**Background**

We supply axis modules to a large maker of packaging machines, whose buyers reopen our prices every year. Each module needs a synchronous servo motor with a holding brake and a position encoder. It drives a belt pulley directly and bolts to an aluminium machine plate. We need 12,000 a year.

**Goals**

- 5 Nm continuously at standstill, 15 Nm peak, and speeds up to 4,700 rpm.
- Work from our drive: up to 600 V, 3.1 A continuous and 12.4 A peak. It also supplies 24 V for the brake and 8 V for the encoder, and reads the winding's temperature.
- Hold 5 Nm with the power off.
- Report absolute position within one turn at switch-on.
- Carry 500 N radially at the middle of the shaft end for 15,000 hours at full speed.
- Let the cables leave forward, rearward or sideways without other parts.
- Let a fitter change the encoder without disturbing the bearings.
- Works cost below 320 euros in the first year, with room for 3 % less in each of the next three.

**Constraints**

- Mounting to IEC 60072 FF115: spigot 95 j6 x 3 mm, four M8 screws on a 115 mm circle, put in from the motor's side.
- Shaft end to DIN 748: 19 k6 x 40 mm, no keyway, M6 centre thread.
- Two cable plugs with M23 x 1 coupling nuts, one for power and one for the encoder.
- No more than 260 mm behind the mounting face and 95 mm above the shaft's axis.
- Motors stand side by side at 110 mm pitch.
- No more than 7 kg.
- IP65, up to 40 °C ambient, no fan. Winding insulation to class 155.

---

**What the pulley and the drive ask**

The belt pulls with 500 N, 20 mm in front of the mounting face. The drive's current limit sets the least torque constant: 5 Nm / 3.1 A = 1.61 Nm/A. Its voltage limits the speed, and the two pull against each other. The 110 mm pitch and the FF115 face fix the cross-section, so torque has to come from length, and 260 mm must also hold a brake and an encoder.

**Torque from an 80 mm stator**

A 98 mm square flange leaves 8.3 mm from the centre of each M8 hole to the edge. Behind it an 80 mm stator with a 47 mm bore fits. At 90 mm of stack, 5 Nm asks for a shear in the gap of 5 / (2π x 0.0235² x 0.09) = 16 kPa, and the peak for 48 kPa.

Ferrite magnets would be cheaper, but with about a third of the flux they need some 270 mm of stack, more than the whole motor may have. I take neodymium: 24 loaf-shaped pieces in three rows of eight. The rows are turned 5° against each other to reduce cogging. A 0.3 mm glass fibre band covers them and leaves a running gap of 0.5 mm.

For the winding I compare overlapping coils with one coil per tooth. Overlapping coils cross in the heads. At an expected 30 mm a head the motor grows to 268.5 mm. Twelve tooth coils keep the potted heads to 10.5 and 14 mm, and a needle machine winds them in the finished stack, which serves the price. The needle needs a 2 mm lane in each slot, and that copper space is lost. A plastic wedge later fills part of the lane and separates the phases.

**Sixty-four turns, and what they cost in speed**

Four coils of 64 turns make a phase. With about 1 mWb a pole, a phase gives 4.44 x 66.7 Hz x 256 x 0.866 x 0.96 x 0.001 = 63 V at 1,000 rpm, or 109 V between leads. The torque constant is 3 x 63 / 104.7 = 1.8 Nm/A, so 5 Nm takes 2.8 A with cold magnets.

At 4,700 rpm those 109 V become 512 V effective, with a crest of 725 V. If 600 V is the crest that the inverter can give, the motor runs out of voltage near 3,900 rpm even without load. About 53 turns would reach full speed unloaded, but 5 Nm would then take 3.3 A, more than the drive gives. I keep the torque and leave the top of the speed range to field weakening.

**The brake between stator and bearing**

A permanent magnet brake closes without current and has no backlash. Behind the rear bearing it would put a longer overhang between bearing and encoder. I place it inside the housing, screwed to the rear shield's inner face.

The phases must then pass it. Loose leads beside a turning armature are a risk, so two rigid moulded stalks rise from a ring-shaped circuit board on the winding head. They stand at a radius of 34 mm. Their inner faces clear the 63 mm brake by 0.9 mm, and they end in plugs in the encoder's chamber.

The length adds up: 39 mm to the stack, 90 of stack, 14 of winding head, 3 of air, 28 for the brake, 47.5 of rear shield and 11.5 of cover make 233 mm.

**Bearings that keep the encoder still**

The pulley's shoulder is a 24 mm land, on which the seal also runs. A bearing that passes over it needs a 25 mm bore, hence a 6005 in front. With 38.5 mm of overhang and 167 mm between bearings it carries 500 x 205.5 / 167 = 615 N. At a rating of about 11.2 kN, (11,200 / 615)³ million turns last some 21,000 hours at 4,700 rpm.

The rear 6202 is held in its seat without end play by a bevelled ring, so heat hardly shifts the brake's 0.25 mm gap or the encoder. The front bearing slides against a wave spring.

The shaft is C45. Its weakest loaded section is the 18.6 mm grinding relief at the pulley's shoulder: 32 x 10,000 Nmm / (π x 18.6³) = 16 MPa in bending. Torsion at 15 Nm and a threefold notch factor bring it to 78 MPa, against some 250 MPa that C45 bears in alternating bending.

**One body for heat, screws and weight**

Cast iron for the housing, shields and cover would add about 2.4 kg to a 6 kg motor and break the 7 kg limit. Aluminium it is.

The housing has one section from end to end, so I extrude it, saw it and bore it. Round channels along its corners let a key reach the M8 screws. A 13 mm screw head clears the rear shield's ribs by 1.7 mm. Eight voids lighten the section, and the four M4 tie screws run in four of them, outside the seals.

The stator is shrunk in 0.075 to 0.2 mm tight. At 100 °C aluminium outgrows steel by 11.4 x 10⁻⁶ x 80 K x 80 mm = 0.07 mm, so the loosest pair only just stays tight. A nose on the sheets in a keyway takes the torque too.

**Shields for 12,000 a year**

The rear shield carries bearing, brake, encoder posts and connector block. Cut from solid, it starts as about 1.4 kg of aluminium and most becomes chips. I die-cast both shields and the cover in A380, with drafted walls and 0.5 mm of stock on fits and joints. The bearing seats, spigots and O-ring grooves are then turned.

Nine O-rings close the joints and connectors, and a fluoroelastomer lip seal closes the shaft. The housing's rings have 1.6 mm of room for a 2 mm cord, a squeeze of 20 %.

**Cables in three directions**

A straight upright receptacle would carry the plug and the cable's bend on top and pass 95 mm. Fixed angle connectors would need variants. I buy two angle receptacles that swivel through 240°, seated on a flat block 46 mm above the axis.

A silicone bush under each grips the leads, so that turning an elbow does not pull at the plugs inside. All leads end in plugs under the cover, except the earth, which has a screwed lug on bare metal.

**Order of assembly and service**

The stator is wound, joined to its board, shrunk into the housing and potted. The rotor is built and balanced, then joined to the rear shield on the bench, where a shim sets the brake's gap while a feeler can still reach it.

The front bearing is 47 mm outside, like the stator's bore, so it cannot go in with the rotor. It is pressed on after the housing has been lowered over the rotor, with the shaft's rear end on an anvil. Otherwise the press force, up to an estimated 5 kN, would run through the rear bearing's balls.

The flange shield, tie screws and seal follow, then connectors, encoder and cover. In service, four M3 screws free the cover. The encoder comes off its taper after one central screw, the two screws in the posts and its plug. A new one needs its commutation angle stored.

**Check against the brief**

- 5 Nm continuous: to be tested. The current is 2.8 A cold, but magnets 80 K warmer lose some 9 % of flux and need 3.0 A: too close to 3.1 A on an estimated flux. If a warm motor needs more, the coils must get more turns. The copper gives about 3 x 2.8² x 3.5 Ω = 82 W cold, and more when warm. The motor's 0.08 m² of side surface sheds about 50 W at 60 K, so the machine plate must take the rest. This is the main weak spot. What the plate can take is to be asked of the buyer; if too little, the stack must grow.
- 15 Nm peak: to be tested. It takes 8.3 A before saturation, against 12.4 A.
- 4,700 rpm: missed for now. If 600 V is the crest, the voltage allows it only with field weakening, which is to be tested. If the drive trips at that speed, the motor feeds 725 V back into it and may burst its capacitors. Until the drive is shown to withstand this, I set its speed limit where the crest measured on a cold motor is below 600 V, by calculation just under 3,900 rpm.
- Brake 5 Nm at 24 V: missed once the brake is hot or worn, because its rating is just 5 Nm. A load hung on the belt could then drop, so before release a stronger one must be chosen that still holds 5 Nm then. It may cost some of the 27 mm of length left, but can be no wider, because the stalks pass so close. Whether such a brake is sold must still be checked. The model still has the 5 Nm brake without margin.
- Absolute position, 8 V encoder supply and temperature signal: met. The single-turn encoder takes 7 to 12 V, and a KTY84 reads the winding.
- 500 N for 15,000 hours: met for the bearings' fatigue, about 21,000 by calculation. The life of grease and seal in the warm motor is to be tested. At 5.9 m/s the seal's land must be hardened, which the model lacks.
- Cable directions: met forward and rearward, but missed sideways for motors in a row. Each cable goes to its own side only, and at 110 mm pitch only where no neighbour stands: an elbow reaches 60 mm from the axis before its plug. Whether motors in a row need sideways cables is a question to the buyer, to be answered before the rear shield's die is ordered. If they do, an outlet that clears the neighbour has to be worked out; the model has none.
- Encoder change: met; it holds no bearing.
- FF115 face, shaft end and M23 plugs: met, with 95 j6 x 3, a 115 mm circle, 19 k6 x 40, M6 and M23 x 1.
- Length: met for the motor itself, 233 mm. A rearward elbow ends at 232.5 mm, so its cable plug passes 260 mm. Whether the limit includes that plug is also for the buyer to say before that die is ordered. Height above the axis: met, 86.3 mm.
- 110 mm pitch: met with the elbows along the motor. The width is 98.5 mm, because the rating plate stands 0.5 mm past the flange.
- Mass: met, 6.0 kg as estimated.
- IP65: to be tested. The seal's open side faces inward, so outside pressure does not help its lip. If water passes, it must be turned round.
- 40 °C without a fan, class 155: to be tested with the continuous torque. The connection board's FR4 is usually rated to 130 °C and must give way to a class 155 laminate.
- Cost: not costed. Quotes must show the 320 euros and the 3 % a year before the dies are ordered. Die-cast shields, an extruded housing, needle-wound tooth coils and standard bearings serve it.

The tightest stator fit stresses the housing's thin wall to an estimated 154 MPa, against some 170 MPa at yield. What cold and the keyway's notch add must be worked out, and the fit tested.

design.py (build123d, millimetres) builds the pieces and their assembly, and ends with product, the parts list, where each made piece names the folder of its shop programs. Its other words: bodies: what moves as one, the first standing still; joins: how the copies of a body hold; joints: a tree, each at 0 in the pose drawn; after: joints that move first; holds_by: the pair that keeps a setting, or hand, or load; loose: taken away before the rest moves; stops: copies that meet at the end of a range; cables: drawn only; order: each copy with the way it comes from, and how far; show: about six seconds of the product at work; stands: false if it is held, hung or bolted down; mounted: what a wall, door or bench holds; part_of: the larger machine; yearly: how many are made in a year; spec: the ratings, loads, sizes and flows of such a product; drives: what moves each axis; tools: tool points with their payload; tolerances: datums, sizes and fits that matter, by piece. Part 1 of 3:

FILE: design.py
"""Synchronous servo motor with a 98 mm flange, holding brake and single-turn encoder: 5 Nm, 4700 rpm, IP65.

A station is a distance behind the mounting face. Pieces on the motor's axis have that axis as their z, and their y points up.
"""
from functools import cache
from math import cos, hypot, radians, sin, sqrt, tan

from build123d import *


# Flange shield: IEC 60072 flange FF115, spigot 95 j6, four M8 screws
FLANGE, FLANGE_T, FLANGE_CORNER, FLANGE_EDGE = 98, 9, 7, 1
PILOT_D, PILOT_H, PILOT_BORE = 95, 3, 89
BOLT_CIRCLE, BOLT_HOLE = 115, 9
AXIS_HEIGHT = FLANGE / 2
BLEND = 1.5  # the plate runs into a short neck of the housing's outline, whose end is turned square to the axis
FRONT_WEB, SEAL_BOSS_D, SEAL_BOSS_AT = (6.5, 10.5), 43, 1.5  # the boss lies behind the shaft's shoulder, clear of a pulley
FRONT_HUB_D, FRONT_HUB_END, FRONT_SEAT_FLOOR, SHAFT_PASSAGE = 55, 26, 10.5, 29
FRONT_RIBS, RIB_T = 8, 3
LOBE_CORES, LOBE_CORE_L = (2.8, 5), 7  # cast holes under the lobes' corners: for the tie screws, and where there are none
STOCK, DRAFT, LEAD_IN = 0.5, 2, 0.5  # machining stock and draft of the castings, chamfer at fits

# Stator housing: four crowned lobes with a channel between each two
HOUSING_AT, HOUSING_END = FLANGE_T + BLEND, 174
HOUSING_L = HOUSING_END - HOUSING_AT
CROWN, LOBE_EDGE, LOBE_HALF = 48.5, 45.5, 31
CROWN_R = (LOBE_HALF**2 + (CROWN - LOBE_EDGE) ** 2) / (2 * (CROWN - LOBE_EDGE))
CHANNEL_R, LOBE_ROUND = 10.5, 1
EXTRUDED_BORE, SKIN, VOID_R, VOID_START, VOID_OUT = 78, 2, 43.2, 13, 45
KEYWAY, STATOR_NOSE = (4.2, 41), (3.6, 40.7)  # width, and reach from the axis; they clock the stator and take its torque
REGISTER_D, SPIGOT_L, SPIGOT_BORE, SPIGOT_PLAY = 83, 5.5, 75, 0.03
BODY_RING, BODY_GROOVE = (79, 2), (79.8, 1.5, 4.1)  # O-ring; groove's diameter, start and end from the joint
TIE_AT, TIE_HEAD = (41.8, 26.8), (8, 3)
TIE_L, TIE_THREAD_L, TIE_SHANK, TIE_SOCKET = 177, 14, 3.55, (3, 1.8)  # M4, rolled, 9 deep in the flange, which is tapped through; socket across flats and deep
DOWEL_AT, DOWEL_D, DOWEL_L, DOWEL_OUT = (0, -45), 3, 8, 2.5
DOWEL_SEAT, DOWEL_HOLE = 2.98, 3.3  # reamed in the housing, drilled in the shields

# Rear shield, measured from its joint with the housing
PLATE_T, DRUM_L, DRUM_R, DRUM_DRAFT, SIDE_DRAFT = 4.5, 47.5, 42, 2, 0.7
EAR_CIRCLE, EAR_R, EAR_BLEND, EDGE_ROUND = 91, 3.3, 1, 0.7
BLOCK_TOP, BLOCK_END, BLOCK_ROUND = 46, 31, 2
CHAMBER_R, CHAMBER_DRAFT, MOUTH_D = 38.2, 1.1, 79
REAR_HUB_D, REAR_HUB_END, REAR_HUB_BORE = 42, 20, 29
WINDOW_R, WINDOW_W, WINDOW_FROM, WINDOW_ARC = 34, 6, 71, 42  # the two headers' way through the wall
BRAKE_WINDOW_W, BRAKE_WINDOW_ARC = 5.4, 11  # and that of the brake's socket
GROMMET_TIGHT, GROMMET_BEAD = 0.8, 1
POWER_LEAD_D, SMALL_LEAD_D, ENCODER_LEAD_D = 1.8, 1.3, 1
POST_X, POST_D, POST_END = 28, 6.5, 24  # carry the encoder's torque support
LUG_R, LUG_ANGLE, LUG_BOSS_D, LUG_BOSS_END, LUG_SPOT_D = 31.5, 157, 8, 14, 10  # spot-faced, and left bare
LUG_T, LUG_L, LUG_HEADING, LOCK_WASHER = 0.8, 11, 70, (4.3, 8, 0.5)  # the earth lug, and the washer that bites into it and the boss
POCKET_R, POCKET_W, POCKET_FROM, POCKET_ARC, POCKET_DEPTH = 45.3, 4.3, 54, 15, 4.2  # core out the connector block from the joint
PORT_AT, PORT_X = 16.5, 18
PORT_D, PORT_FLOOR, BASE_CORE = 15.4, 25, (2.5, 7.2)  # the openings under the connectors, and cast holes for their screws
BUSH_D, BUSH_T, BUSH_TOP = 16, 3, 0.2
POWER_BUSH_BORE, ENCODER_BUSH_BORE = 5, 3  # smaller than the bundles, which are 5.6 and 3.3 across

# Encoder cover
OVERALL_L = 233
COVER_STATION = HOUSING_END + DRUM_L
COVER_H = OVERALL_L - COVER_STATION
COVER_RIM_T, COVER_EAR_T, COVER_R, COVER_ROUND = 2.5, 3.5, 38.5, 1.5
COVER_WALL, COVER_BORE = 2, 73
COVER_RING, COVER_GROOVE = (76, 1.5), (76.6, 1.8, 3.8)

# Bearings and seal: bore, outside, width
FRONT_BEARING, FRONT_RACE, FRONT_BEARING_AT = (25, 47, 12), 32, 12.5
REAR_BEARING, REAR_RACE, REAR_BEARING_AT = (15, 35, 11), 21.4, 180
SEAL, SEAL_TIGHT, LIP_TIGHT = (24, 35, 7), 0.3, 0.4  # its rubber case is larger than its seat, and its lip smaller than the shaft
SEAL_AT = SEAL_BOSS_AT + 0.3  # DIN 3760: the seat is 0.3 deeper than the seal is wide
SEAL_FLOOR = SEAL_AT + SEAL[2]
JOURNAL_TIGHT, REAR_SEAT_PLAY, FRONT_SEAT_PLAY = 0.01, 0.01, 0.02
WASHER_OD, WASHER_ID, SHIM_T, WAVE_T, WAVES = 46.5, 39, 0.5, 0.4, 4
SHAFT_CLIP = (14.3, 1, 1.1)  # DIN 471 15: groove's diameter, ring's thickness, groove's width
BORE_CLIP = (30.4, 37, 1.5)  # a bevelled ring: it springs out along its groove's flank until the fixed bearing has no end play
CLIP_BEVEL, CLIP_BEVEL_D, CLIP_GROOVE_D, CLIP_RELIEF = 15, 34, 38, 0.15

# Shaft: end DIN 748 19 k6 x 40 without keyway, centre hole DIN 332 DS M6
END_D, END_L, END_OVER = 19, 40, 0.01
CENTRE_THREAD, CENTRE_THREAD_L, CENTRE_DRILL_L, CENTRE_MOUTH = 6, 16, 21, 9.6
COLLAR_D, CORE_SEAT_D, NECK_D, SHAFT_END = 29, 25, 23.5, 195
CORE_TIGHT, HUB_TIGHT = 0.05, 0.04  # knurled under the rotor's sheets, s6 under the brake's hub
TAPER_D, TAPER_L, TAPER = 9, 7.5, 1 / 3  # the encoder's 1:3 stub
TAPER_THREAD_L, TAPER_DRILL_L = 17.5, 21

# Stator: twelve teeth, each wound with 64 turns of 0.6 wire, four coils a phase, in star
STATOR_D, STATOR_BORE, STATOR_TIGHT = 80, 47, 0.09
STACK_AT, STACK_L, SHEET = 39, 90, 0.5
STACK_END, SHEETS = STACK_AT + STACK_L, round(STACK_L / SHEET)
TEETH, TOOTH_W, TOOTH_TIP, TOOTH_ROOT, SLOT_MOUTH, SLOT_ROUND = 12, 6, 24.4, 35.5, 2.4, 0.4
HALF_PITCH = 180 / TEETH
WIRE_D, TURNS, NEEDLE_LANE = 0.6, 64, 2  # the lane stays free for the winding needle; the 34 mm2 on each side of it have room for 77 turns in layers
LINER_T, LINER_BEND, LINER_CUFF = 0.5, 0.3, 2.5  # the cuff stands out of the stack, inside the tooth insulator
WEDGE_HEAD, WEDGE_STEM, WEDGE_FROM, WEDGE_OUT = 0.5, 1, 3.9, 4  # two thicknesses; where the head begins beside a tooth's middle; how far it stands out of the stack
COIL_FROM, COIL_TO, COIL_INSIDE = TOOTH_TIP + LINER_T + WEDGE_HEAD, TOOTH_ROOT - LINER_T, TOOTH_W / 2 + LINER_T
INSULATOR_OD, POTTING_BORE, LEDGE, SADDLE_R, CHEEK_T, CHEEK_H, RIM_H = 77, 47.2, 3, 1.2, 1.3, 7.5, 9
PEG_R, PEG_D, PEG_TIGHT, PEG_L, PEG_ANGLES = 37.2, 1.8, 0.05, 2.5, (60, 120, 210, 330)  # uneven, so that the insulator fits one way
STUD_R, STUD_D, STUD_H, STUD_PIN, STUD_ANGLES = 37, 2.4, 11, 1.4, (40, 160, 310)  # they carry and clock the connection ring
TERMINAL_AT, TERMINAL_D, TERMINAL_L, TERMINAL_IN, TERMINAL_TIGHT = (36.5, 2.5), 1, 7, 3, 0.01  # a pin for each end of a coil; the knurl on its foot is left out
BOARD_OD, BOARD_ID, BOARD_T, HOLE_PLAY, STUD_HOLE = 78, 52, 1.6, 0.3, 1.5
FRONT_POTTING_H, REAR_POTTING_H = 10.5, STUD_H + BOARD_T + 1.4  # the second buries the ring and its solder joints
FIRST_COIL = 90
SENSOR_R, SENSOR_PITCH, SENSOR_D, SENSOR_L, SENSOR_WIRE = 30, 2.2, 3.2, 6, 0.5

# Headers: rigid stalks on the connection ring that take the phases and the sensor past the brake, to plugs in the encoder's chamber
PHASE_ANGLE, SENSOR_ANGLE = FIRST_COIL + HALF_PITCH, FIRST_COIL - HALF_PITCH
PHASE_ROW, SENSOR_ROW = (-4.2, 0, 4.2), (-1.75, 1.75)
HEADER_AT, HEADER_END, HEADER_T = STACK_END + STUD_H + BOARD_T, HOUSING_END + 9.5, 3.2
HEADER_L = HEADER_END - HEADER_AT
HEADER_PIN_D, HEADER_PIN_L, HEADER_PIN_TAIL = 1.2, 48, BOARD_T + 0.4
HEADER_KEY, HEADER_CATCH = (1.2, 0.6), (2, 0.4, 1.2)  # keyway: width, depth; notch for the plug's latch: width, depth, distance from the end
PHASE_SLOT, SLOT_LEAD_IN = (1, 2.5), 0.3  # width, depth; with a web of the plug in it, it gives two phases the creepage path for 600 V
SKIRT_L, SKIRT_T, SKIRT_PLAY, HEADER_PLUG_L = 3.7, 0.8, 0.1, 7.5
LATCH_ROOT, LATCH_SLIT = 4, 0.3  # the latch springs from so far up the plug's body

# Rotor: eight poles in three staggered rows
POLES, ROWS, SKEW = 8, 3, 5
ROW_L = STACK_L / ROWS
CORE_FLAT, PIP_W, PIP_H = 19, 1, 0.6
MAGNET_W, MAGNET_T, MAGNET_EDGE, MAGNET_L = 14.2, 3.7, 1.4, 29.8
MAGNET_R, BAND_D = CORE_FLAT + MAGNET_T, 46
BALANCE_T = 4

# Permanent magnet brake
BRAKE_D, BRAKE_L, BRAKE_BORE, BRAKE_PILOT, BRAKE_GAP = 63, 21, 28, (40, 2), 0.25
BRAKE_CIRCLE, BRAKE_SCREWS, BRAKE_THREAD_L = 52, 3, 8
BRAKE_HUB_AT, BRAKE_HUB_BORE, BRAKE_HUB_D, BRAKE_HUB_L = 146, 20, 26, 24
GAP_SHIM = (15.1, 21, 0.5)  # DIN 988, one each side of the rear bearing: the first is chosen to set the brake's gap, the second fills up to the retaining ring
BRAKE_SOCKET_R, BRAKE_SOCKET_ANGLE, BRAKE_SOCKET, BRAKE_PLUG = 26, 132, (7, 4.2, 8.5), (5, 2.2, 7)
BRAKE_COIL = (19.5, 25.5, 1.5, 11)  # radii, and depths from the pole face

# Encoder
ENCODER_D, ENCODER_L, ENCODER_SHAFT_D, ENCODER_SHAFT_L, ENCODER_PAD = 36, 28, 12, 24.5, 0.8
SUPPORT_T, SUPPORT_ID, SUPPORT_SCREW_Y, SUPPORT_PADS = 0.3, 14, 13.5, (7, 6)  # the pads lie on the posts and on the encoder
SUPPORT_ARM, SUPPORT_SPAN, SUPPORT_BRACKET, SUPPORT_GAP = 0.9, 30, 2.5, 0.8
ENCODER_AT = HOUSING_END + POST_END + SUPPORT_T
PLUG_ANGLE, PLUG_AT, PLUG = 60, 12, (11, 4, 7)
PLUG_TIGHT, PLUG_KEY = 0.08, (2, 1)

# Connectors: M23 x 1 angle receptacles on 25.6 mm flanges, measured from the seating face
BASE, BASE_T, BASE_STEP, BASE_HOLES = 25.6, 6, 3.5, 19.8
BASE_COLLAR_D, BASE_COLLAR_H = 22, 10.3
SWIVEL_D, SWIVEL_BORE, SLEEVE_D, SLEEVE_H, SWIVEL, STOP_LUG = 17, 13, 19.2, 5.6, 240, 20
NECK_TIP, BARB, BARB_AT, ELBOW_FLANGE = 0.3, 0.3, 4.3, 11.5
SLEEVE_BAND, SLEEVE_TIGHT, SLEEVE_FINGERS, SLEEVE_ROOM = 2.1, 0.1, 8, 0.45  # the band grips the neck; the fingers have room to open over the barb
BASE_RING, SWIVEL_RING, SWIVEL_RING_AT = (21, 1), (15.5, 1), 7.3
PIPE_D, PIPE_BEND, PIPE_PLAY, PIPE_RING, PIPE_RING_AT = 16.3, 8, 0.1, (14.5, 1), 10.8  # the socket's spigot, sealed in the shell
ELBOW_FOOT, CHIN, CHIN_FROM, BARREL_Z, NOSE, NOSE_R = 10.5, 9.3, 13.5, 24.8, 24, 13
# Rows of the elbow: x, half width, bottom, top, upper and lower corner (across, high)
ELBOW_ROWS = [
    (0, 13.5, CHIN, 40.3, (10, 4.5), (2, 2)),
    (6, 13.9, CHIN, 40.3, (11, 6.5), (2.5, 2.5)),
    (12, 14.3, CHIN, 40, (13, 10.5), (5.5, 5.5)),
    (18, 14, CHIN + 0.3, 39.1, (13.7, 13.2), (11, 11)),
    (NOSE, NOSE_R, BARREL_Z - NOSE_R, BARREL_Z + NOSE_R, (NOSE_R - 0.1,) * 2, (NOSE_R - 0.1,) * 2),
]
SEAM_Z, SEAM_X, SEAM_R, SEAM_GAP, PARTING_LINE = 33, 5.5, 9, 0.3, (0.4, 0.15)
ELBOW_RIB, ELBOW_FLUTE, LID_SCREW, LID_SEAT = (-9.2, 8.6, 2.4), (-5.4, 14.4, 3), (-6, 7.6), 37
BARREL_D, BARREL_END, BARREL_THREAD_END = 23, 42, 36
BARREL_SHANK, BARREL_BORE, BARREL_MOUTH, BARREL_KEY = 20, 17, 19, (2, 7.4)  # the key polarises insert and cable plug: width, and distance from the axis
INSERT_FROM, INSERT_TO, SHROUD_D, SHROUD_END = 13, 31, 16, 41
CRIMP_AT, CRIMP_L, CRIMP_WALL, PIN_END, EARTH_PIN_END = 19, 6, 0.3, 37.5, 39.5  # earth makes first
LARGE_PIN, SMALL_PIN, WELLS = 2, 1, (4, 2.4)  # each contact of the power insert stands in a well of its own
EARTH_SPRING, EARTH_PRELOAD = (2, 0.25), 0.2
POWER_HEADING, ENCODER_HEADING = 185, 180

# Labels and transport caps
CARRIER, CARRIER_STATION, CARRIER_T = (77, 33.5, 1), 54.8, 0.8
RATING_PLATE, WARNING_LABEL, WARNING_STATION, FILM = (74.5, 31.5, 2), (46.5, 31, 2.5), 118, 0.2
SHAFT_SLEEVE_D, SHAFT_SLEEVE_L, SHAFT_SLEEVE_ROUND, CAP_WALL, CAP_TIGHT = 21.2, 39, 3.2, 1, 0.4
SHAFT_SLEEVE_AIR, CAP_L, CAP_RIM_D = 1, 17, 28

# Fits by ISO 286: lower and upper limit, from the round size
SHAFT_FITS = {END_D: (0.002, 0.015), FRONT_BEARING[0]: (0.002, 0.011), REAR_BEARING[0]: (0.001, 0.012), BRAKE_HUB_BORE: (0.035, 0.048)}  # k6, k5, k6 and s6
PILOT_FIT, FRONT_SEAT_FIT, REAR_SEAT_FIT, STATOR_SEAT_FIT = (-0.009, 0.013), (0.005, 0.025), (0, 0.016), (-0.015, 0.015)  # j6, G6 widened for turning, H6 and JS7
STATOR_FIT = (STATOR_TIGHT, 0.185)  # the sheet is drawn at its smallest, as a new die cuts it, and stays tight in the hot housing

# Screws: head's diameter and height, clearance hole, pitch
PAN_HEAD = {2.5: (5, 2.1), 3: (5.6, 2.4), 4: (8, 3.1)}
CLEAR = {2.5: 2.9, 3: 3.4, 4: 4.5}
PITCH = {2.5: 0.45, 3: 0.5, 4: 0.7, 6: 1}
# Blind tapped holes: thread, its depth, depth of the drill
EAR_HOLE, BASE_HOLE, POST_HOLE, LUG_HOLE = (3, 8, 10), (3, 6, 6.8), (3, 7, 9), (4, 8.5, 10.5)
DRILL_POINT = 140


def polar(r, angle):
    return (r * cos(radians(angle)), r * sin(radians(angle)))


def lean(depth, angle=DRAFT):
    """How far a drafted wall moves over that depth."""
    return depth * tan(radians(angle))


def turned(point, angle):
    return tuple(Vector(point).rotate(Axis.Z, angle))[:2]


def four(x, y):
    return [(x, y), (-x, y), (-x, -y), (x, -y)]


BOLTS = [polar(BOLT_CIRCLE / 2, 45 + 90 * k) for k in range(4)]
TIES = four(*TIE_AT)
EARS = [polar(EAR_CIRCLE / 2, 45 + 90 * k) for k in range(4)]
BRAKE_HOLES = [polar(BRAKE_CIRCLE / 2, 90 + 360 / BRAKE_SCREWS * k) for k in range(BRAKE_SCREWS)]
POSTS = [(POST_X, 0), (-POST_X, 0)]
SUPPORT_SCREWS = [(0, SUPPORT_SCREW_Y), (0, -SUPPORT_SCREW_Y)]
LUG_AT = polar(LUG_R, LUG_ANGLE)
PORTS = [(-PORT_X, PORT_AT), (PORT_X, PORT_AT)]
BASE_SCREWS = four(BASE_HOLES / 2, BASE_HOLES / 2)
TOOTH_ANGLES = [FIRST_COIL + 2 * HALF_PITCH * k for k in range(TEETH)]
PEGS = [polar(PEG_R, a) for a in PEG_ANGLES]
STUDS = [polar(STUD_R, a) for a in STUD_ANGLES]
TERMINALS = [turned((TERMINAL_AT[0], side * TERMINAL_AT[1]), a) for a in TOOTH_ANGLES for side in (-1, 1)]
PHASE_PADS = [turned((WINDOW_R, y), PHASE_ANGLE) for y in PHASE_ROW]
SENSOR_PADS = [turned((WINDOW_R, y), SENSOR_ANGLE) for y in SENSOR_ROW]
SENSOR_LEADS = [turned((SENSOR_R, side * SENSOR_PITCH / 2), SENSOR_ANGLE) for side in (-1, 1)]
# Contacts in the inserts, across and up from the barrel's axis. From a phase the way through air is 8 mm to any other live contact, 6 mm to the earth pin and 5 mm to the shell.
POWER_PIN_R, EARTH_ANGLE = 4.9, 119
PHASE_PINS = [polar(POWER_PIN_R, a) for a in (3, 61, 177)]
EARTH_PIN = polar(POWER_PIN_R, EARTH_ANGLE)
SMALL_PINS = [polar(5.6, 270 + 31 * (k - 1.5)) for k in range(4)]
ENCODER_PINS = [polar(5.3, 22.5 + 45 * k) for k in range(8)]
REAR_SEAT = (REAR_BEARING_AT - HOUSING_END, REAR_BEARING_AT - HOUSING_END + REAR_BEARING[2])
BLOCK_FACE = Plane((0, BLOCK_TOP, 0), x_dir=(1, 0, 0), z_dir=(0, 1, 0))
FLIP, TURN_OVER = Rot(180, 0, 0), Rot(0, 180, 0)
LOW = (Align.CENTER, Align.CENTER, Align.MIN)
HIGH = (Align.CENTER, Align.CENTER, Align.MAX)


# ---------------------------------------------------------------- sketches

def half_section(points):
    """A closed outline of (radius, z) points, to revolve about z; a third number rounds that corner."""
    with BuildSketch(Plane.XZ) as section:
        with BuildLine():
            Polyline([p[:2] for p in points], close=True)
        make_face()
        for r, z, radius in (p for p in points if len(p) > 2):
            fillet(section.vertices().sort_by_distance((r, z, 0))[0], radius)
    return section.sketch


def tube_section(bore, outside, z0, z1):
    return half_section([(bore / 2, z0), (outside / 2, z0), (outside / 2, z1), (bore / 2, z1)])


def tapped_section(thread, depth, drilled):
    """A blind tapped hole that goes down from z = 0, with the drill's point."""
    core = (thread - PITCH[thread]) / 2
    return half_section([(0, 0), (thread / 2, 0), (thread / 2, -depth), (core, -depth), (core, -drilled), (0, -drilled - core / tan(radians(DRILL_POINT / 2)))])


@cache
def tapped_hole(size):
    with BuildPart() as hole:
        revolve(tapped_section(*size), Axis.Z)
    return hole.part


def spigot_profile(d, groove, way):
    """The turned outside of a spigot with its O-ring groove, from its tip to the joint at z = 0."""
    r, (floor, near, far) = (d - SPIGOT_PLAY) / 2, groove
    points = [(r - LEAD_IN, SPIGOT_L), (r, SPIGOT_L - LEAD_IN), (r, far), (floor / 2, far), (floor / 2, near), (r, near), (r, 0)]
    return [(x, way * z) for x, z in points]


@cache
def body_outline():
    with BuildSketch() as outline:
        with BuildLine():
            for turn in range(4):
                corners = [Vector(p).rotate(Axis.Z, 90 * turn) for p in ((LOBE_EDGE, -LOBE_HALF), (CROWN, 0), (LOBE_EDGE, LOBE_HALF), (LOBE_HALF, LOBE_HALF), (LOBE_HALF, LOBE_EDGE))]
                ThreePointArc(*corners[:3])
                Polyline(*corners[2:])
        make_face()
        fillet(outline.vertices().filter_by(lambda v: abs(abs(v.X) - abs(v.Y)) < 0.1), CHANNEL_R)
        fillet(outline.vertices().filter_by(lambda v: hypot(v.X, v.Y) > hypot(LOBE_EDGE, LOBE_HALF) - 0.1), LOBE_ROUND)
    return outline.sketch


@cache
def housing_section():
    """The extrusion: two voids lighten each lobe, and the tie screws run in four of them"""
    with BuildSketch() as void:
        with Locations((CROWN - CROWN_R, 0)):
            Circle(CROWN_R - SKIN)
        with Locations((0, VOID_START)):
            Rectangle(VOID_OUT, LOBE_HALF - SKIN - VOID_START, align=Align.MIN, mode=Mode.INTERSECT)
        Circle(VOID_R, mode=Mode.SUBTRACT)
        fillet(void.vertices(), 1.2)
    with BuildSketch() as section:
        add(body_outline())
        Circle(EXTRUDED_BORE / 2, mode=Mode.SUBTRACT)
        RectangleRounded(*KEYWAY, 0.4, align=(Align.CENTER, Align.MAX), mode=Mode.SUBTRACT)
        with PolarLocations(0, 4):
            add([void.sketch, void.sketch.mirror(Plane.XZ)], mode=Mode.SUBTRACT)
    return section.sketch


def drum_outline(z, before=0.0):
    """The round end with its four screw ribs, so far before the cover's joint."""
    r = DRUM_R + lean(before, DRUM_DRAFT)
    with BuildSketch(Plane.XY.offset(z)) as outline:
        Circle(r)
        with PolarLocations(0, 2, 45, 180):
            SlotCenterToCenter(EAR_CIRCLE, 2 * (EAR_R + lean(before, SIDE_DRAFT)))
        fillet(outline.vertices().filter_by(lambda v: abs(hypot(v.X, v.Y) - r) < 0.01 and min(abs(v.X), abs(v.Y)) > 1), EAR_BLEND)
    return outline.sketch


def arc_slot(r, width, start, arc, z=-STOCK):
    """A curved slot on the rear shield's joint."""
    with BuildSketch(Plane.XY.offset(z)) as slot:
        with BuildLine(mode=Mode.PRIVATE) as path:
            CenterArc((0, 0), r, start, arc)
        SlotArc(path.edge(), width)
    return slot.sketch


def slot_corners():
    """One slot, which lies about the x axis: from its mouth along a tooth's tip, flank and root to the middle of its floor, and back."""
    turn = radians(HALF_PITCH)
    tip = TOOTH_TIP * tan(turn) - SLOT_MOUTH / 2 / cos(turn)
    side = [Vector(u, v).rotate(Axis.Z, -HALF_PITCH) for u, v in ((TOOTH_TIP, tip), (TOOTH_TIP, TOOTH_W / 2), (TOOTH_ROOT, TOOTH_W / 2))]
    return [(p.X, p.Y) for p in side] + [(TOOTH_ROOT / cos(turn), 0)] + [(p.X, -p.Y) for p in side[::-1]]


def slot_outline():
    with BuildSketch() as slot:
        Polygon((STATOR_BORE / 2 - 1, -SLOT_MOUTH / 2), *slot_corners(), (STATOR_BORE / 2 - 1, SLOT_MOUTH / 2), align=None)
        fillet(slot.vertices().filter_by(lambda v: abs(v.Y) > SLOT_MOUTH), SLOT_ROUND)
    return slot.sketch


def rim_bore(z):
    """Inside the tooth insulator's rim, at that height: a flat behind each coil."""
    with BuildSketch() as bore:
        RegularPolygon(COIL_TO + 0.05 + lean(z - LEDGE, 1), TEETH, major_radius=False, rotation=HALF_PITCH)
    return bore.sketch


def header_outline(row, grow=0.0):
    """Across a header's row of pins: x points away from the motor's axis."""
    with BuildSketch() as outline:
        SlotCenterToCenter(row[-1] - row[0], HEADER_T + 2 * grow, rotation=90)
    return outline.sketch


def rotor_corners():
    """The rotor sheet: a flat for each magnet, with a pip between each two."""
    half = 180 / POLES
    foot = CORE_FLAT / cos(radians(half)) - lean(PIP_W / 2, half)
    pip = [(foot, -PIP_W / 2), (foot + PIP_H, -PIP_W / 2), (foot + PIP_H, PIP_W / 2), (foot, PIP_W / 2)]
    return [tuple(Vector(p).rotate(Axis.Z, half * (2 * k + 1)))[:2] for k in range(POLES) for p in pip]


@cache
def support_outline():
    """A stiff middle, joined to each post by two arms along y and to each of the encoder's pads by two along x."""
    post_pad, encoder_pad = (d / 2 for d in SUPPORT_PADS)
    with BuildSketch() as outline:
        RectangleRounded(2 * POST_X + SUPPORT_ARM, SUPPORT_SPAN + 2 * SUPPORT_BRACKET, 1.5)
        with Locations(POSTS):
            Rectangle(2 * (post_pad + SUPPORT_GAP), SUPPORT_SPAN, mode=Mode.SUBTRACT)
            Rectangle(SUPPORT_ARM, SUPPORT_SPAN)
            Circle(post_pad)
        with Locations(SUPPORT_SCREWS):
            Rectangle(SUPPORT_SPAN, 2 * (encoder_pad + SUPPORT_GAP) + 1, mode=Mode.SUBTRACT)
            Rectangle(SUPPORT_SPAN, SUPPORT_ARM)
            Circle(encoder_pad)
        fillet(outline.vertices().filter_by(lambda v: abs(v.X) < SUPPORT_SPAN / 2 + 0.1 or abs(v.Y) < SUPPORT_SPAN / 2 + 0.1 and not (abs(v.X) > POST_X and abs(v.Y) > post_pad)), 0.8)
    return outline.sketch


def elbow_section(x, half, bottom, top, upper, lower):
    """A row of the elbow: four straight sides joined by elliptical corners."""
    conic = [1, cos(radians(45)), 1]
    with BuildSketch(Plane.YZ.offset(x)) as section:
        with BuildLine():
            Line((lower[0] - half, bottom), (half - lower[0], bottom))
            Line((upper[0] - half, top), (half - upper[0], top))
            for y in (half, -half):
                inward = y / half
                Bezier((y - inward * lower[0], bottom), (y, bottom), (y, bottom + lower[1]), weights=conic)
                Line((y, bottom + lower[1]), (y, top - upper[1]))
                Bezier((y, top - upper[1]), (y, top), (y - inward * upper[0], top), weights=conic)
        make_face()
    return section.sketch


def seam_outline(inset=0.0):
    """Seen from the side, what of the elbow belongs to its socket."""
    with BuildSketch(Plane.XZ) as outline:
        with Locations((SEAM_X - inset, SEAM_Z - inset)):
            Rectangle(NOSE, SEAM_Z, align=Align.MAX)
        fillet(outline.vertices().group_by(Axis.Y)[-1].sort_by(Axis.X)[-1], SEAM_R - inset)
    return outline.sketch


# ---------------------------------------------------------------- shields, housing and cover

@cache
def flange_casting():
    """The flange shield as it leaves the die, with stock on all that is turned."""
    parting = FLANGE_T - FLANGE_EDGE
    seat, hub, ring = FRONT_BEARING[1] / 2 - STOCK, FRONT_HUB_D / 2, SPIGOT_BORE / 2
    joint, tip, hub_l = HOUSING_AT + STOCK, HOUSING_AT + SPIGOT_L, FRONT_HUB_END - FRONT_WEB[1]
    with BuildPart() as neck:
        with Locations((0, 0, parting)):
            Cylinder(FLANGE, FLANGE_EDGE, align=LOW)
        extrude(Pos(0, 0, FLANGE_T) * body_outline(), amount=joint - FLANGE_T)
        fillet(neck.faces().filter_by(Plane.XY).sort_by(Axis.Z)[1].inner_wires()[0].edges(), BLEND - 0.1)
        with BuildSketch(Plane.XY.offset(parting)):
            offset(body_outline(), BLEND)
            Rectangle(FLANGE, FLANGE, mode=Mode.INTERSECT)
        extrude(amount=FLANGE_T, mode=Mode.INTERSECT)
    with BuildPart() as casting:
        with BuildSketch(Plane.XY.offset(parting)) as plate:
            RectangleRounded(FLANGE, FLANGE, FLANGE_CORNER)
        extrude(amount=FLANGE_EDGE)
        fillet(casting.edges().group_by(Axis.Z)[-1], FLANGE_EDGE - 0.1)
        extrude(plate.sketch, amount=-parting - STOCK, taper=1.5)
        add(neck.part)
        Cylinder(REGISTER_D / 2, 3 * FLANGE_T, mode=Mode.SUBTRACT)
        Cylinder(PILOT_BORE / 2 + 1, 2 * parting, mode=Mode.SUBTRACT)
        revolve(half_section([
            (SHAFT_PASSAGE / 2, SEAL_FLOOR - STOCK), (SEAL[1] / 2 - STOCK - lean(SEAL[2]), SEAL_FLOOR - STOCK, 0.8), (SEAL[1] / 2 - STOCK, SEAL_BOSS_AT),
            (SEAL_BOSS_D / 2, SEAL_BOSS_AT, 0.8), (SEAL_BOSS_D / 2 + lean(FRONT_WEB[0], 5), FRONT_WEB[0], 1.5), (PILOT_BORE / 2 - lean(PILOT_H + FRONT_WEB[0], 3), FRONT_WEB[0], 1.5), (PILOT_BORE / 2, -PILOT_H), (PILOT_D / 2 + STOCK, -PILOT_H),
            (PILOT_D / 2 + STOCK + lean(PILOT_H), -STOCK), (PILOT_D / 2, parting),
            (REGISTER_D / 2 + STOCK + lean(SPIGOT_L), joint), (REGISTER_D / 2 + STOCK, tip + STOCK), (ring, tip + STOCK),
            (ring - lean(tip - FRONT_WEB[1], 3), FRONT_WEB[1], 1.5), (hub + lean(hub_l), FRONT_WEB[1], 1.5),
            (hub + lean(FRONT_HUB_END - tip, 1.5), tip), (hub, FRONT_HUB_END),
            (seat, FRONT_HUB_END), (seat - lean(FRONT_BEARING[2], 1.5), FRONT_SEAT_FLOOR + STOCK, 0.8), (SHAFT_PASSAGE / 2, FRONT_SEAT_FLOOR + STOCK)]), Axis.Z)
        with BuildSketch(Plane.XY.offset(FRONT_WEB[1] - 1)):
            with PolarLocations((hub + ring) / 2, FRONT_RIBS, 180 / FRONT_RIBS):
                Rectangle(ring - hub + 3, RIB_T + 0.5)
        extrude(amount=tip - FRONT_WEB[1], taper=DRAFT)
        fillet(casting.edges(Select.NEW), 0.8)
        with Locations([(x, y, -STOCK) for x, y in BOLTS]):
            Cone(BOLT_HOLE / 2 - STOCK, BOLT_HOLE / 2 - STOCK - lean(FLANGE_T), FLANGE_T + STOCK, align=LOW, mode=Mode.SUBTRACT)
        for places, d in zip((TIES, four(*TIE_AT[::-1])), LOBE_CORES):
            with Locations([(x, y, joint) for x, y in places]):
                Cone(d / 2 - lean(LOBE_CORE_L, 3), d / 2, LOBE_CORE_L, align=HIGH, mode=Mode.SUBTRACT)
    return casting.part


FLANGE_FRONT = [(PILOT_D / 2 - LEAD_IN, -PILOT_H), (PILOT_D / 2, LEAD_IN - PILOT_H), (PILOT_D / 2, 0)]
FLANGE_SPIGOT = [(r, HOUSING_AT + z) for r, z in spigot_profile(REGISTER_D, BODY_GROOVE, 1)]
SEAL_SEAT = [(SEAL[1] / 2 + LEAD_IN, SEAL_BOSS_AT), (SEAL[1] / 2, SEAL_BOSS_AT + LEAD_IN), (SEAL[1] / 2, SEAL_FLOOR), (SHAFT_PASSAGE / 2, SEAL_FLOOR)]
FRONT_SEAT_R = (FRONT_BEARING[1] + FRONT_SEAT_PLAY) / 2
FRONT_SEAT = [(FRONT_SEAT_R + LEAD_IN, FRONT_HUB_END), (FRONT_SEAT_R, FRONT_HUB_END - LEAD_IN), (FRONT_SEAT_R, FRONT_SEAT_FLOOR), (SHAFT_PASSAGE / 2, FRONT_SEAT_FLOOR)]


def make_flange_shield():
    tip = HOUSING_AT + SPIGOT_L
    with BuildPart() as shield:
        add(flange_casting())
        revolve(half_section([(PILOT_BORE / 2 - 2, -2 * PILOT_H), (PILOT_BORE / 2 - 2, -PILOT_H), *FLANGE_FRONT, (FLANGE, 0), (FLANGE, -2 * PILOT_H)]), Axis.Z, mode=Mode.SUBTRACT)
        revolve(half_section([(SPIGOT_BORE / 2 - 1, tip + 2), (SPIGOT_BORE / 2 - 1, tip), *FLANGE_SPIGOT, (FLANGE, HOUSING_AT), (FLANGE, tip + 2)]), Axis.Z, mode=Mode.SUBTRACT)
        for seat in (SEAL_SEAT, FRONT_SEAT):
            revolve(half_section([(0, seat[0][1]), *seat, (0, seat[-1][1])]), Axis.Z, mode=Mode.SUBTRACT)
        with Locations(BOLTS):
            Hole(BOLT_HOLE / 2)
        with Locations(TIES):
            Hole(4 / 2)  # M4
        with Locations((*DOWEL_AT, HOUSING_AT)):
            Cylinder(DOWEL_HOLE / 2, DOWEL_OUT + 0.5, align=HIGH, mode=Mode.SUBTRACT)
    return shield.part


STATOR_SEAT = (STACK_AT - HOUSING_AT, STACK_END - HOUSING_AT)
HOUSING_FRONT_BORE = [(REGISTER_D / 2 + LEAD_IN, 0), (REGISTER_D / 2, 2 * LEAD_IN), (REGISTER_D / 2, SPIGOT_L + 0.5), (EXTRUDED_BORE / 2, SPIGOT_L + 0.5)]
HOUSING_REAR_BORE = [(REGISTER_D / 2 + LEAD_IN, HOUSING_L), (REGISTER_D / 2, HOUSING_L - 2 * LEAD_IN), (REGISTER_D / 2, STATOR_SEAT[1] + REAR_POTTING_H + 4),
                     (STATOR_D / 2, STATOR_SEAT[1] + REAR_POTTING_H), (STATOR_D / 2, STATOR_SEAT[0]), (EXTRUDED_BORE / 2, STATOR_SEAT[0] - 1)]
DOWEL_IN = DOWEL_L - DOWEL_OUT
DOWEL_DEPTH = DOWEL_IN + 1


def make_stator_housing():
    with BuildPart() as housing:
        extrude(housing_section(), amount=HOUSING_L)
        for bore in (HOUSING_FRONT_BORE, HOUSING_REAR_BORE):
            revolve(half_section([(0, bore[0][1]), *bore, (0, bore[-1][1])]), Axis.Z, mode=Mode.SUBTRACT)
        with Locations(Pos(DOWEL_AT) * FLIP, Pos(*DOWEL_AT, HOUSING_L)):
            Cylinder(DOWEL_SEAT / 2, DOWEL_DEPTH, align=HIGH, mode=Mode.SUBTRACT)
    return housing.part


@cache
def slide_cores():
    """What the slide leaves hollow in the connector block: the two openings, and the outer screw holes, where the block is thickest."""
    depth, (d, length) = BLOCK_TOP - PORT_FLOOR, BASE_CORE
    with BuildPart() as cores:
        with Locations(BLOCK_FACE.offset(STOCK)):
            with Locations([(x, -z) for x, z in PORTS]):
                Cone(PORT_D / 2 - lean(depth), PORT_D / 2, depth, align=HIGH)
            with Locations((0, -PORT_AT)), GridLocations(2 * PORT_X + BASE_HOLES, BASE_HOLES, 2, 2):
                Cone(d / 2 - lean(length), d / 2, length, align=HIGH)
    return cores.part


@cache
def rear_casting():
    """The rear shield as it leaves the die."""
    length = DRUM_L + STOCK - PLATE_T
    hub, seat, ring = REAR_HUB_D / 2, REAR_BEARING[1] / 2 - STOCK, SPIGOT_BORE / 2
    with BuildPart() as inside:
        revolve(half_section([(0, 0), (hub + 3, 0), (hub + 3, PLATE_T), (hub + lean(REAR_HUB_END), PLATE_T, 1), (hub, REAR_HUB_END, 1), (0, REAR_HUB_END)]), Axis.Z)
        with Locations([(x, y, PLATE_T) for x, y in POSTS]):
            Cone(POST_D / 2 + lean(POST_END - PLATE_T), POST_D / 2, POST_END - PLATE_T, align=LOW)
        with BuildSketch(Plane.XY.offset(PLATE_T)):
            Rectangle(2 * CHAMBER_R + 3, RIB_T + 0.5)
        extrude(amount=REAR_HUB_END - PLATE_T - 2, taper=DRAFT)
        with BuildSketch(Plane.XY.offset(PLATE_T)):
            with Locations(Rot(0, 0, LUG_ANGLE) * Pos(LUG_R + 5, 0)):
                SlotCenterToCenter(10, LUG_BOSS_D + 0.5)
        extrude(amount=LUG_BOSS_END + STOCK - PLATE_T, taper=DRAFT)
    with BuildPart() as chamber:
        revolve(half_section([(0, PLATE_T), (CHAMBER_R, PLATE_T, 1), (CHAMBER_R + lean(length, CHAMBER_DRAFT), DRUM_L + STOCK), (0, DRUM_L + STOCK)]), Axis.Z)
        add(inside.part, mode=Mode.SUBTRACT)
    with BuildPart() as block:
        with BuildSketch(Plane.XZ.offset(-BLOCK_TOP - STOCK)) as plan:
            back = LOBE_HALF - lean(BLOCK_END - PLATE_T, SIDE_DRAFT)
            Polygon((LOBE_HALF, PLATE_T), (back, BLOCK_END), (-back, BLOCK_END), (-LOBE_HALF, PLATE_T), align=None)
            fillet(plan.vertices().group_by(Axis.Y)[-1], BLOCK_ROUND)
        extrude(amount=BLOCK_TOP - DRUM_R / 2)
    with BuildPart() as crown_edge:  # what rounds the plate's edge along a lobe
        with BuildSketch(Plane.XZ.rotated((0, 0, -12))):
            with Locations((CROWN_R - EDGE_ROUND, PLATE_T - EDGE_ROUND)):
                Rectangle(2 * EDGE_ROUND, 2 * EDGE_ROUND, align=Align.MIN)
                Circle(EDGE_ROUND, mode=Mode.SUBTRACT)
        revolve(axis=Axis.Z, revolution_arc=24)
    with BuildPart() as casting:
        with BuildSketch(Plane.XY.offset(PLATE_T)):
            add(body_outline())
            Rectangle(2 * LOBE_HALF, CROWN, align=(Align.CENTER, Align.MIN))
            with Locations((0, BLOCK_TOP + STOCK)):
                Rectangle(FLANGE, FLANGE, align=(Align.CENTER, Align.MIN), mode=Mode.SUBTRACT)
        extrude(amount=-PLATE_T - STOCK, taper=SIDE_DRAFT)
        with PolarLocations(0, 3, 180, 270):
            add(Pos(CROWN - CROWN_R, 0) * crown_edge.part, mode=Mode.SUBTRACT)
        loft([drum_outline(z, DRUM_L - z) for z in (PLATE_T, DRUM_L + STOCK)], ruled=True)
        add(block.part)
        revolve(half_section([(ring - lean(SPIGOT_L, 3), -STOCK), (ring, -SPIGOT_L - STOCK), (REGISTER_D / 2 + STOCK, -SPIGOT_L - STOCK), (REGISTER_D / 2 + STOCK + lean(SPIGOT_L), -STOCK)]), Axis.Z)
        add(chamber.part, mode=Mode.SUBTRACT)
        revolve(half_section([(0, -STOCK), (seat, -STOCK), (seat - lean(REAR_SEAT[1], 1.5), REAR_SEAT[1] - STOCK, 0.8), (REAR_HUB_BORE / 2 + lean(3.5), REAR_SEAT[1] - STOCK), (REAR_HUB_BORE / 2, REAR_HUB_END), (0, REAR_HUB_END)]), Axis.Z, mode=Mode.SUBTRACT)
        extrude(arc_slot(WINDOW_R, WINDOW_W, WINDOW_FROM, WINDOW_ARC), amount=PLATE_T + STOCK, taper=DRAFT, mode=Mode.SUBTRACT)
        extrude(arc_slot(BRAKE_SOCKET_R, BRAKE_WINDOW_W, BRAKE_SOCKET_ANGLE - BRAKE_WINDOW_ARC / 2, BRAKE_WINDOW_ARC), amount=PLATE_T + STOCK, taper=DRAFT, mode=Mode.SUBTRACT)
        for start in (POCKET_FROM, 180 - POCKET_FROM - POCKET_ARC):
            extrude(arc_slot(POCKET_R, POCKET_W, start, POCKET_ARC), amount=POCKET_DEPTH + STOCK, taper=3, mode=Mode.SUBTRACT)
        add(slide_cores(), mode=Mode.SUBTRACT)
    return casting.part


REAR_SPIGOT = spigot_profile(REGISTER_D, BODY_GROOVE, -1)
REAR_SEAT_R = (REAR_BEARING[1] + REAR_SEAT_PLAY) / 2
BRAKE_PILOT_R = (BRAKE_PILOT[0] + SPIGOT_PLAY) / 2
REAR_BORE = [(BRAKE_PILOT_R + LEAD_IN, 0), (BRAKE_PILOT_R, LEAD_IN), (BRAKE_PILOT_R, BRAKE_PILOT[1] + 0.3), (REAR_SEAT_R + LEAD_IN, BRAKE_PILOT[1] + 0.3),
             (REAR_SEAT_R, BRAKE_PILOT[1] + 0.3 + LEAD_IN), (REAR_SEAT_R, REAR_SEAT[1]), (REAR_HUB_BORE / 2, REAR_SEAT[1])]
REAR_MOUTH = [(MOUTH_D / 2 + 0.4, DRUM_L), (MOUTH_D / 2, DRUM_L - 2 * LEAD_IN), (MOUTH_D / 2, DRUM_L - SPIGOT_L - 0.5), (CHAMBER_R, DRUM_L - SPIGOT_L - 2)]
SPIGOT_RELIEF = SPIGOT_BORE / 2 + 0.2
CLIP_AT = REAR_SEAT[0] - BORE_CLIP[2]
CLIP_FLANK = [(CLIP_BEVEL_D / 2, CLIP_AT), (CLIP_GROOVE_D / 2, CLIP_AT + lean((CLIP_GROOVE_D - CLIP_BEVEL_D) / 2, CLIP_BEVEL))]


def make_rear_shield():
    with BuildPart() as shield:
        add(rear_casting())
        revolve(half_section([(0, -SPIGOT_L - 2), (0, 0), (SPIGOT_RELIEF, 0), (SPIGOT_RELIEF, -SPIGOT_L), *REAR_SPIGOT, (FLANGE, 0), (FLANGE, -SPIGOT_L - 2)]), Axis.Z, mode=Mode.SUBTRACT)
        for bore in (REAR_BORE, REAR_MOUTH):
            revolve(half_section([(0, bore[0][1]), *bore, (0, bore[-1][1])]), Axis.Z, mode=Mode.SUBTRACT)
        revolve(half_section([*CLIP_FLANK, *((r, REAR_SEAT[0] + CLIP_RELIEF) for r, _ in CLIP_FLANK[::-1])]), Axis.Z, mode=Mode.SUBTRACT)
        split(bisect_by=Plane.XY.offset(DRUM_L), keep=Keep.BOTTOM)
        split(bisect_by=BLOCK_FACE, keep=Keep.BOTTOM)
        with Locations(TIES + BRAKE_HOLES):
            Cylinder(CLEAR[4] / 2, PLATE_T, align=LOW, mode=Mode.SUBTRACT)
        with Locations(DOWEL_AT):
            Cylinder(DOWEL_HOLE / 2, DOWEL_OUT + 0.5, align=LOW, mode=Mode.SUBTRACT)
        with Locations((*LUG_AT, LUG_BOSS_END)):
            Cylinder(LUG_SPOT_D / 2, 2 * STOCK, align=LOW, mode=Mode.SUBTRACT)
        for places, top, size in ((EARS, DRUM_L, EAR_HOLE), (POSTS, POST_END, POST_HOLE), ([LUG_AT], LUG_BOSS_END, LUG_HOLE)):
            with Locations([(x, y, top) for x, y in places]):
                add(tapped_hole(size), mode=Mode.SUBTRACT)
        with Locations(BLOCK_FACE), Locations([(x, -z) for x, z in PORTS]), Locations(BASE_SCREWS):
            add(tapped_hole(BASE_HOLE), mode=Mode.SUBTRACT)
    return shield.part


def make_lead_grommet():
    """Squeezed into the window until its bead catches, it steadies the two headers and keeps the brake's dust from the encoder"""
    with BuildPart() as grommet:
        extrude(arc_slot(WINDOW_R, WINDOW_W + GROMMET_TIGHT, WINDOW_FROM, WINDOW_ARC, z=0), amount=PLATE_T, taper=DRAFT)
        extrude(arc_slot(WINDOW_R, WINDOW_W + GROMMET_TIGHT, WINDOW_FROM, WINDOW_ARC, z=PLATE_T), amount=GROMMET_BEAD, taper=20)
        for row, angle in ((PHASE_ROW, PHASE_ANGLE), (SENSOR_ROW, SENSOR_ANGLE)):
            extrude(Rot(0, 0, angle) * Pos(WINDOW_R, 0) * header_outline(row), amount=PLATE_T + GROMMET_BEAD, mode=Mode.SUBTRACT)
    return grommet.part


def make_port_bush(bore=POWER_BUSH_BORE):
    """Stretched over the leads and wedged in the opening under a connector, it keeps the swivel's twist from their plugs"""
    with BuildPart() as bush:
        with BuildSketch():
            Circle(BUSH_D / 2)
            Circle(bore / 2, mode=Mode.SUBTRACT)
        extrude(amount=BUSH_T)
    return bush.part


def make_encoder_bush():
    return make_port_bush(ENCODER_BUSH_BORE)


@cache
def cover_casting():
    """The encoder cover as it leaves the die."""
    bore, roof = COVER_BORE / 2, COVER_H - COVER_WALL
    with BuildPart() as casting:
        extrude(drum_outline(-STOCK), amount=COVER_RIM_T + STOCK)
        with Locations([(x, y, COVER_RIM_T) for x, y in EARS]):
            Cone(EAR_R - 0.1, EAR_R - 0.2, COVER_EAR_T - COVER_RIM_T, align=LOW)
        revolve(half_section([(0, 0), (COVER_R + 1.5, 0), (COVER_R + 1.5, COVER_RIM_T), (COVER_R + lean(COVER_H - COVER_RIM_T), COVER_RIM_T, 0.6), (COVER_R, COVER_H, COVER_ROUND), (0, COVER_H)]), Axis.Z)
        revolve(half_section([(0, -STOCK), (MOUTH_D / 2 + STOCK + lean(SPIGOT_L), -STOCK), (MOUTH_D / 2 + STOCK, -SPIGOT_L), (0, -SPIGOT_L)]), Axis.Z)
        revolve(half_section([(0, -SPIGOT_L), (bore, -SPIGOT_L), (bore - lean(roof + SPIGOT_L, 2.5), roof, 1.5), (0, roof)]), Axis.Z, mode=Mode.SUBTRACT)
    return casting.part


COVER_SPIGOT = spigot_profile(MOUTH_D, COVER_GROOVE, -1)


def make_encoder_cover():
    with BuildPart() as cover:
        add(cover_casting())
        revolve(half_section([(0, -SPIGOT_L - 2), (0, -SPIGOT_L), *COVER_SPIGOT, (FLANGE, 0), (FLANGE, -SPIGOT_L - 2)]), Axis.Z, mode=Mode.SUBTRACT)
        with Locations(EARS):
            Hole(CLEAR[3] / 2)
    return cover.part


# ---------------------------------------------------------------- rotor

COLLAR = (FRONT_BEARING_AT + FRONT_BEARING[2], STACK_AT - BALANCE_T)
CORE_SEAT_END = STACK_END + BALANCE_T + 1

SEAL_LAND_END, REAR_SHOULDER = FRONT_BEARING_AT - 1, REAR_BEARING_AT - GAP_SHIM[2]
SHAFT_CLIP_AT = REAR_BEARING_AT + REAR_BEARING[2] + GAP_SHIM[2]
SHAFT_GROOVE = (SHAFT_CLIP_AT + SHAFT_CLIP[1] - SHAFT_CLIP[2], SHAFT_CLIP_AT + SHAFT_CLIP[1])
# The shaft's steps: diameter, from, to. The seal's land is the pulley's shoulder, and the bearing passes over it without touching.
DRIVE_STEPS = [(END_D + END_OVER, -END_L, 0), (SEAL[0], 0, SEAL_LAND_END), (FRONT_BEARING[0] + JOURNAL_TIGHT, SEAL_LAND_END, COLLAR[0]), (COLLAR_D, *COLLAR)]
ENCODER_STEPS = [(REAR_BEARING[0] + JOURNAL_TIGHT, SHAFT_END, REAR_SHOULDER), (BRAKE_HUB_BORE + HUB_TIGHT, REAR_SHOULDER, BRAKE_HUB_AT),
                 (NECK_D, BRAKE_HUB_AT, CORE_SEAT_END), (CORE_SEAT_D + CORE_TIGHT, CORE_SEAT_END, COLLAR[1])]
STEP_CHAMFER, RELIEF_W, RELIEF_DEPTH, TAPER_MOUTH = 0.4, 1.3, 0.2, 9.8
GROUND_STEPS = DRIVE_STEPS[:3] + ENCODER_STEPS[:2]


def stepped(steps):
    """The outline of a row of steps, each with a chamfer where it begins."""
    way = 1 if steps[0][2] > steps[0][1] else -1
    return [p for d, start, end in steps for p in ((d / 2 - STEP_CHAMFER, start), (d / 2, start + way * STEP_CHAMFER), (d / 2, end))]


def relief(d, start, end):
    """The grinding relief before a step's shoulder: its diameter and its two edges."""
    return (round(d) - 2 * RELIEF_DEPTH, *sorted((end, end + (RELIEF_W if start > end else -RELIEF_W))))


def make_shaft():
    with BuildPart() as shaft:
        revolve(half_section([(0, -END_L), *stepped(DRIVE_STEPS), *stepped(ENCODER_STEPS)[::-1], (0, SHAFT_END)]), Axis.Z)
        revolve(tube_section(SHAFT_CLIP[0], END_D, *SHAFT_GROOVE), Axis.Z, mode=Mode.SUBTRACT)
        for floor, z0, z1 in (relief(*step) for step in GROUND_STEPS):
            revolve(tube_section(floor, floor + 2, z0, z1), Axis.Z, mode=Mode.SUBTRACT)
        with Locations(Pos(0, 0, -END_L) * FLIP):
            add(tapped_hole((CENTRE_THREAD, CENTRE_THREAD_L, CENTRE_DRILL_L)), mode=Mode.SUBTRACT)
            Cone(0, CENTRE_MOUTH / 2, CENTRE_MOUTH / 2 / tan(radians(30)), align=HIGH, mode=Mode.SUBTRACT)
        with Locations((0, 0, SHAFT_END)):
            add(tapped_hole((4, TAPER_THREAD_L, TAPER_DRILL_L)), mode=Mode.SUBTRACT)
            Cone((TAPER_D - TAPER * TAPER_L) / 2, TAPER_D / 2, TAPER_L, align=HIGH, mode=Mode.SUBTRACT)
            Cone(TAPER_D / 2 - 1, TAPER_MOUTH / 2, (TAPER_MOUTH / 2 - TAPER_D / 2 + 1) / tan(radians(30)), align=HIGH, mode=Mode.SUBTRACT)
    return shaft.part


def make_rotor_lamination():
    with BuildPart() as sheet:
        with BuildSketch():
            Polygon(*rotor_corners(), align=None)
            Circle(CORE_SEAT_D / 2, mode=Mode.SUBTRACT)
        extrude(amount=SHEET)
    return sheet.part


def make_magnet():
    """Loaf-shaped, so that the field round the gap is a sine."""
    with BuildPart() as magnet:
        with BuildSketch():
            with BuildLine():
                Polyline((MAGNET_EDGE, MAGNET_W / 2), (0, MAGNET_W / 2), (0, -MAGNET_W / 2), (MAGNET_EDGE, -MAGNET_W / 2))
                ThreePointArc((MAGNET_EDGE, -MAGNET_W / 2), (MAGNET_T, 0), (MAGNET_EDGE, MAGNET_W / 2))
            make_face()
        extrude(amount=MAGNET_L)
    return magnet.part


def make_balance_ring():
    with BuildPart() as ring:
        revolve(tube_section(CORE_SEAT_D, 2 * MAGNET_R, 0, BALANCE_T), Axis.Z)
        chamfer(ring.edges().filter_by(GeomType.CIRCLE), STEP_CHAMFER)
    return ring.part


def make_rotor_band():
    with BuildPart() as band:
        revolve(tube_section(2 * MAGNET_R, BAND_D, 0, STACK_L + BALANCE_T), Axis.Z)
    return band.part


# ---------------------------------------------------------------- stator

def stator_rim():
    with BuildSketch() as rim:
        Circle((STATOR_D + STATOR_TIGHT) / 2)
        Rectangle(*STATOR_NOSE, align=(Align.CENTER, Align.MAX))
        fillet(rim.vertices().group_by(Axis.Y)[0], 0.3)
    return rim.sketch


def make_stator_lamination():
    with BuildPart() as sheet:
        with BuildSketch():
            add(stator_rim())
            Circle(STATOR_BORE / 2, mode=Mode.SUBTRACT)
            with PolarLocations(0, TEETH, HALF_PITCH):
                add(slot_outline(), mode=Mode.SUBTRACT)
            with Locations(PEGS):
                Circle(PEG_D / 2, mode=Mode.SUBTRACT)
        extrude(amount=SHEET)
    return sheet.part


def make_slot_liner():
    """Covers the slot's wall from one edge of its mouth to the other; z = 0 is the stack's front."""
    with BuildPart() as liner:
        with BuildSketch(Plane.XY.offset(-LINER_CUFF)):
            with BuildLine():
                FilletPolyline(*slot_corners(), radius=LINER_BEND + LINER_T)
                offset(amount=LINER_T, side=Side.LEFT)
            make_face()
        extrude(amount=STACK_L + 2 * LINER_CUFF, dir=(0, 0, 1))
    return liner.part


@cache
def make_slot_wedge():
    """Pushed into the needle's lane after winding: its head shuts the slot behind the liner's lips, and its stem parts the two phases."""
    slant, face = cos(radians(HALF_PITCH)), TOOTH_TIP + LINER_T
    root = (COIL_FROM - WEDGE_STEM / 2 * sin(radians(HALF_PITCH))) / slant
    side = [turned((face, WEDGE_FROM), -HALF_PITCH), turned((COIL_FROM, WEDGE_FROM), -HALF_PITCH), (root, -WEDGE_STEM / 2), (COIL_TO / slant - 0.2, -WEDGE_STEM / 2)]
    with BuildPart() as wedge:
        with BuildSketch(Plane.XY.offset(-WEDGE_OUT)):
            Polygon((face / slant, 0), *side, *((x, -y) for x, y in side[::-1]), align=None)
        extrude(amount=STACK_L + 2 * WEDGE_OUT)
    return wedge.part


@cache
def make_tooth_insulator(cored=True):
    """One ring for each end of the stack. Its foot repeats the sheet and backs the liners' cuffs; above their ends it has a saddle and a cheek on each tooth, and a rim."""
    with BuildPart() as tooth:
        with BuildSketch(Plane.YZ.offset(COIL_FROM - CHEEK_T / 2)) as saddle:
            with Locations((0, LEDGE)):
                RectangleRounded(2 * COIL_INSIDE, 2 * SADDLE_R + 0.01, SADDLE_R)
                Rectangle(2 * TOOTH_W, LEDGE, align=(Align.CENTER, Align.MAX), mode=Mode.SUBTRACT)
        extrude(amount=TOOTH_ROOT - COIL_FROM + CHEEK_T / 2)
        with BuildSketch(Plane.XY.offset(LEDGE)):
            with Locations((COIL_FROM - CHEEK_T / 2, 0)):
                Rectangle(CHEEK_T, 2 * COIL_INSIDE + 0.2)
        extrude(amount=CHEEK_H - LEDGE, taper=1)
    with BuildPart() as insulator:
        with BuildSketch():
            Circle(INSULATOR_OD / 2)
            Circle(POTTING_BORE / 2, mode=Mode.SUBTRACT)
            with PolarLocations(0, TEETH, HALF_PITCH):
                add(slot_outline(), mode=Mode.SUBTRACT)
        extrude(amount=LEDGE)
        with Locations((0, 0, LEDGE)):
            Cone(INSULATOR_OD / 2, INSULATOR_OD / 2 - lean(RIM_H - LEDGE, 1), RIM_H - LEDGE, align=LOW)
        loft([Pos(0, 0, z) * rim_bore(z) for z in (LEDGE, RIM_H)], ruled=True, mode=Mode.SUBTRACT)
        with PolarLocations(0, TEETH):
            add(tooth.part)
        with Locations([(x, y, RIM_H) for x, y in STUDS]):
            Cylinder(STUD_D / 2, STUD_H - RIM_H, align=LOW)
            Cylinder(STUD_PIN / 2, STUD_H + BOARD_T + 0.6 - RIM_H, align=LOW)
        chamfer(insulator.edges().group_by(Axis.Z)[-1], 0.3)
        if cored:
            with Locations(PEGS):
                Cylinder((PEG_D + PEG_TIGHT) / 2, PEG_L, align=HIGH)
            chamfer(insulator.edges().group_by(Axis.Z)[0], 0.3)
            with Locations([(x, y, RIM_H) for x, y in TERMINALS]):
                Cylinder((TERMINAL_D - TERMINAL_TIGHT) / 2, TERMINAL_IN, align=HIGH, mode=Mode.SUBTRACT)
            with BuildSketch():
                with PolarLocations((COIL_FROM + TOOTH_ROOT) / 2, TEETH):
                    RectangleRounded(TOOTH_ROOT - COIL_FROM - 1, TOOTH_W - 2.6, 0.8)
            extrude(amount=LEDGE - 0.2, taper=1, mode=Mode.SUBTRACT)
    return insulator.part


def make_terminal_pin():
    with BuildPart() as pin:
        Cylinder(TERMINAL_D / 2, TERMINAL_L, align=LOW)
        chamfer(pin.edges().filter_by(GeomType.CIRCLE), 0.25)
    return pin.part
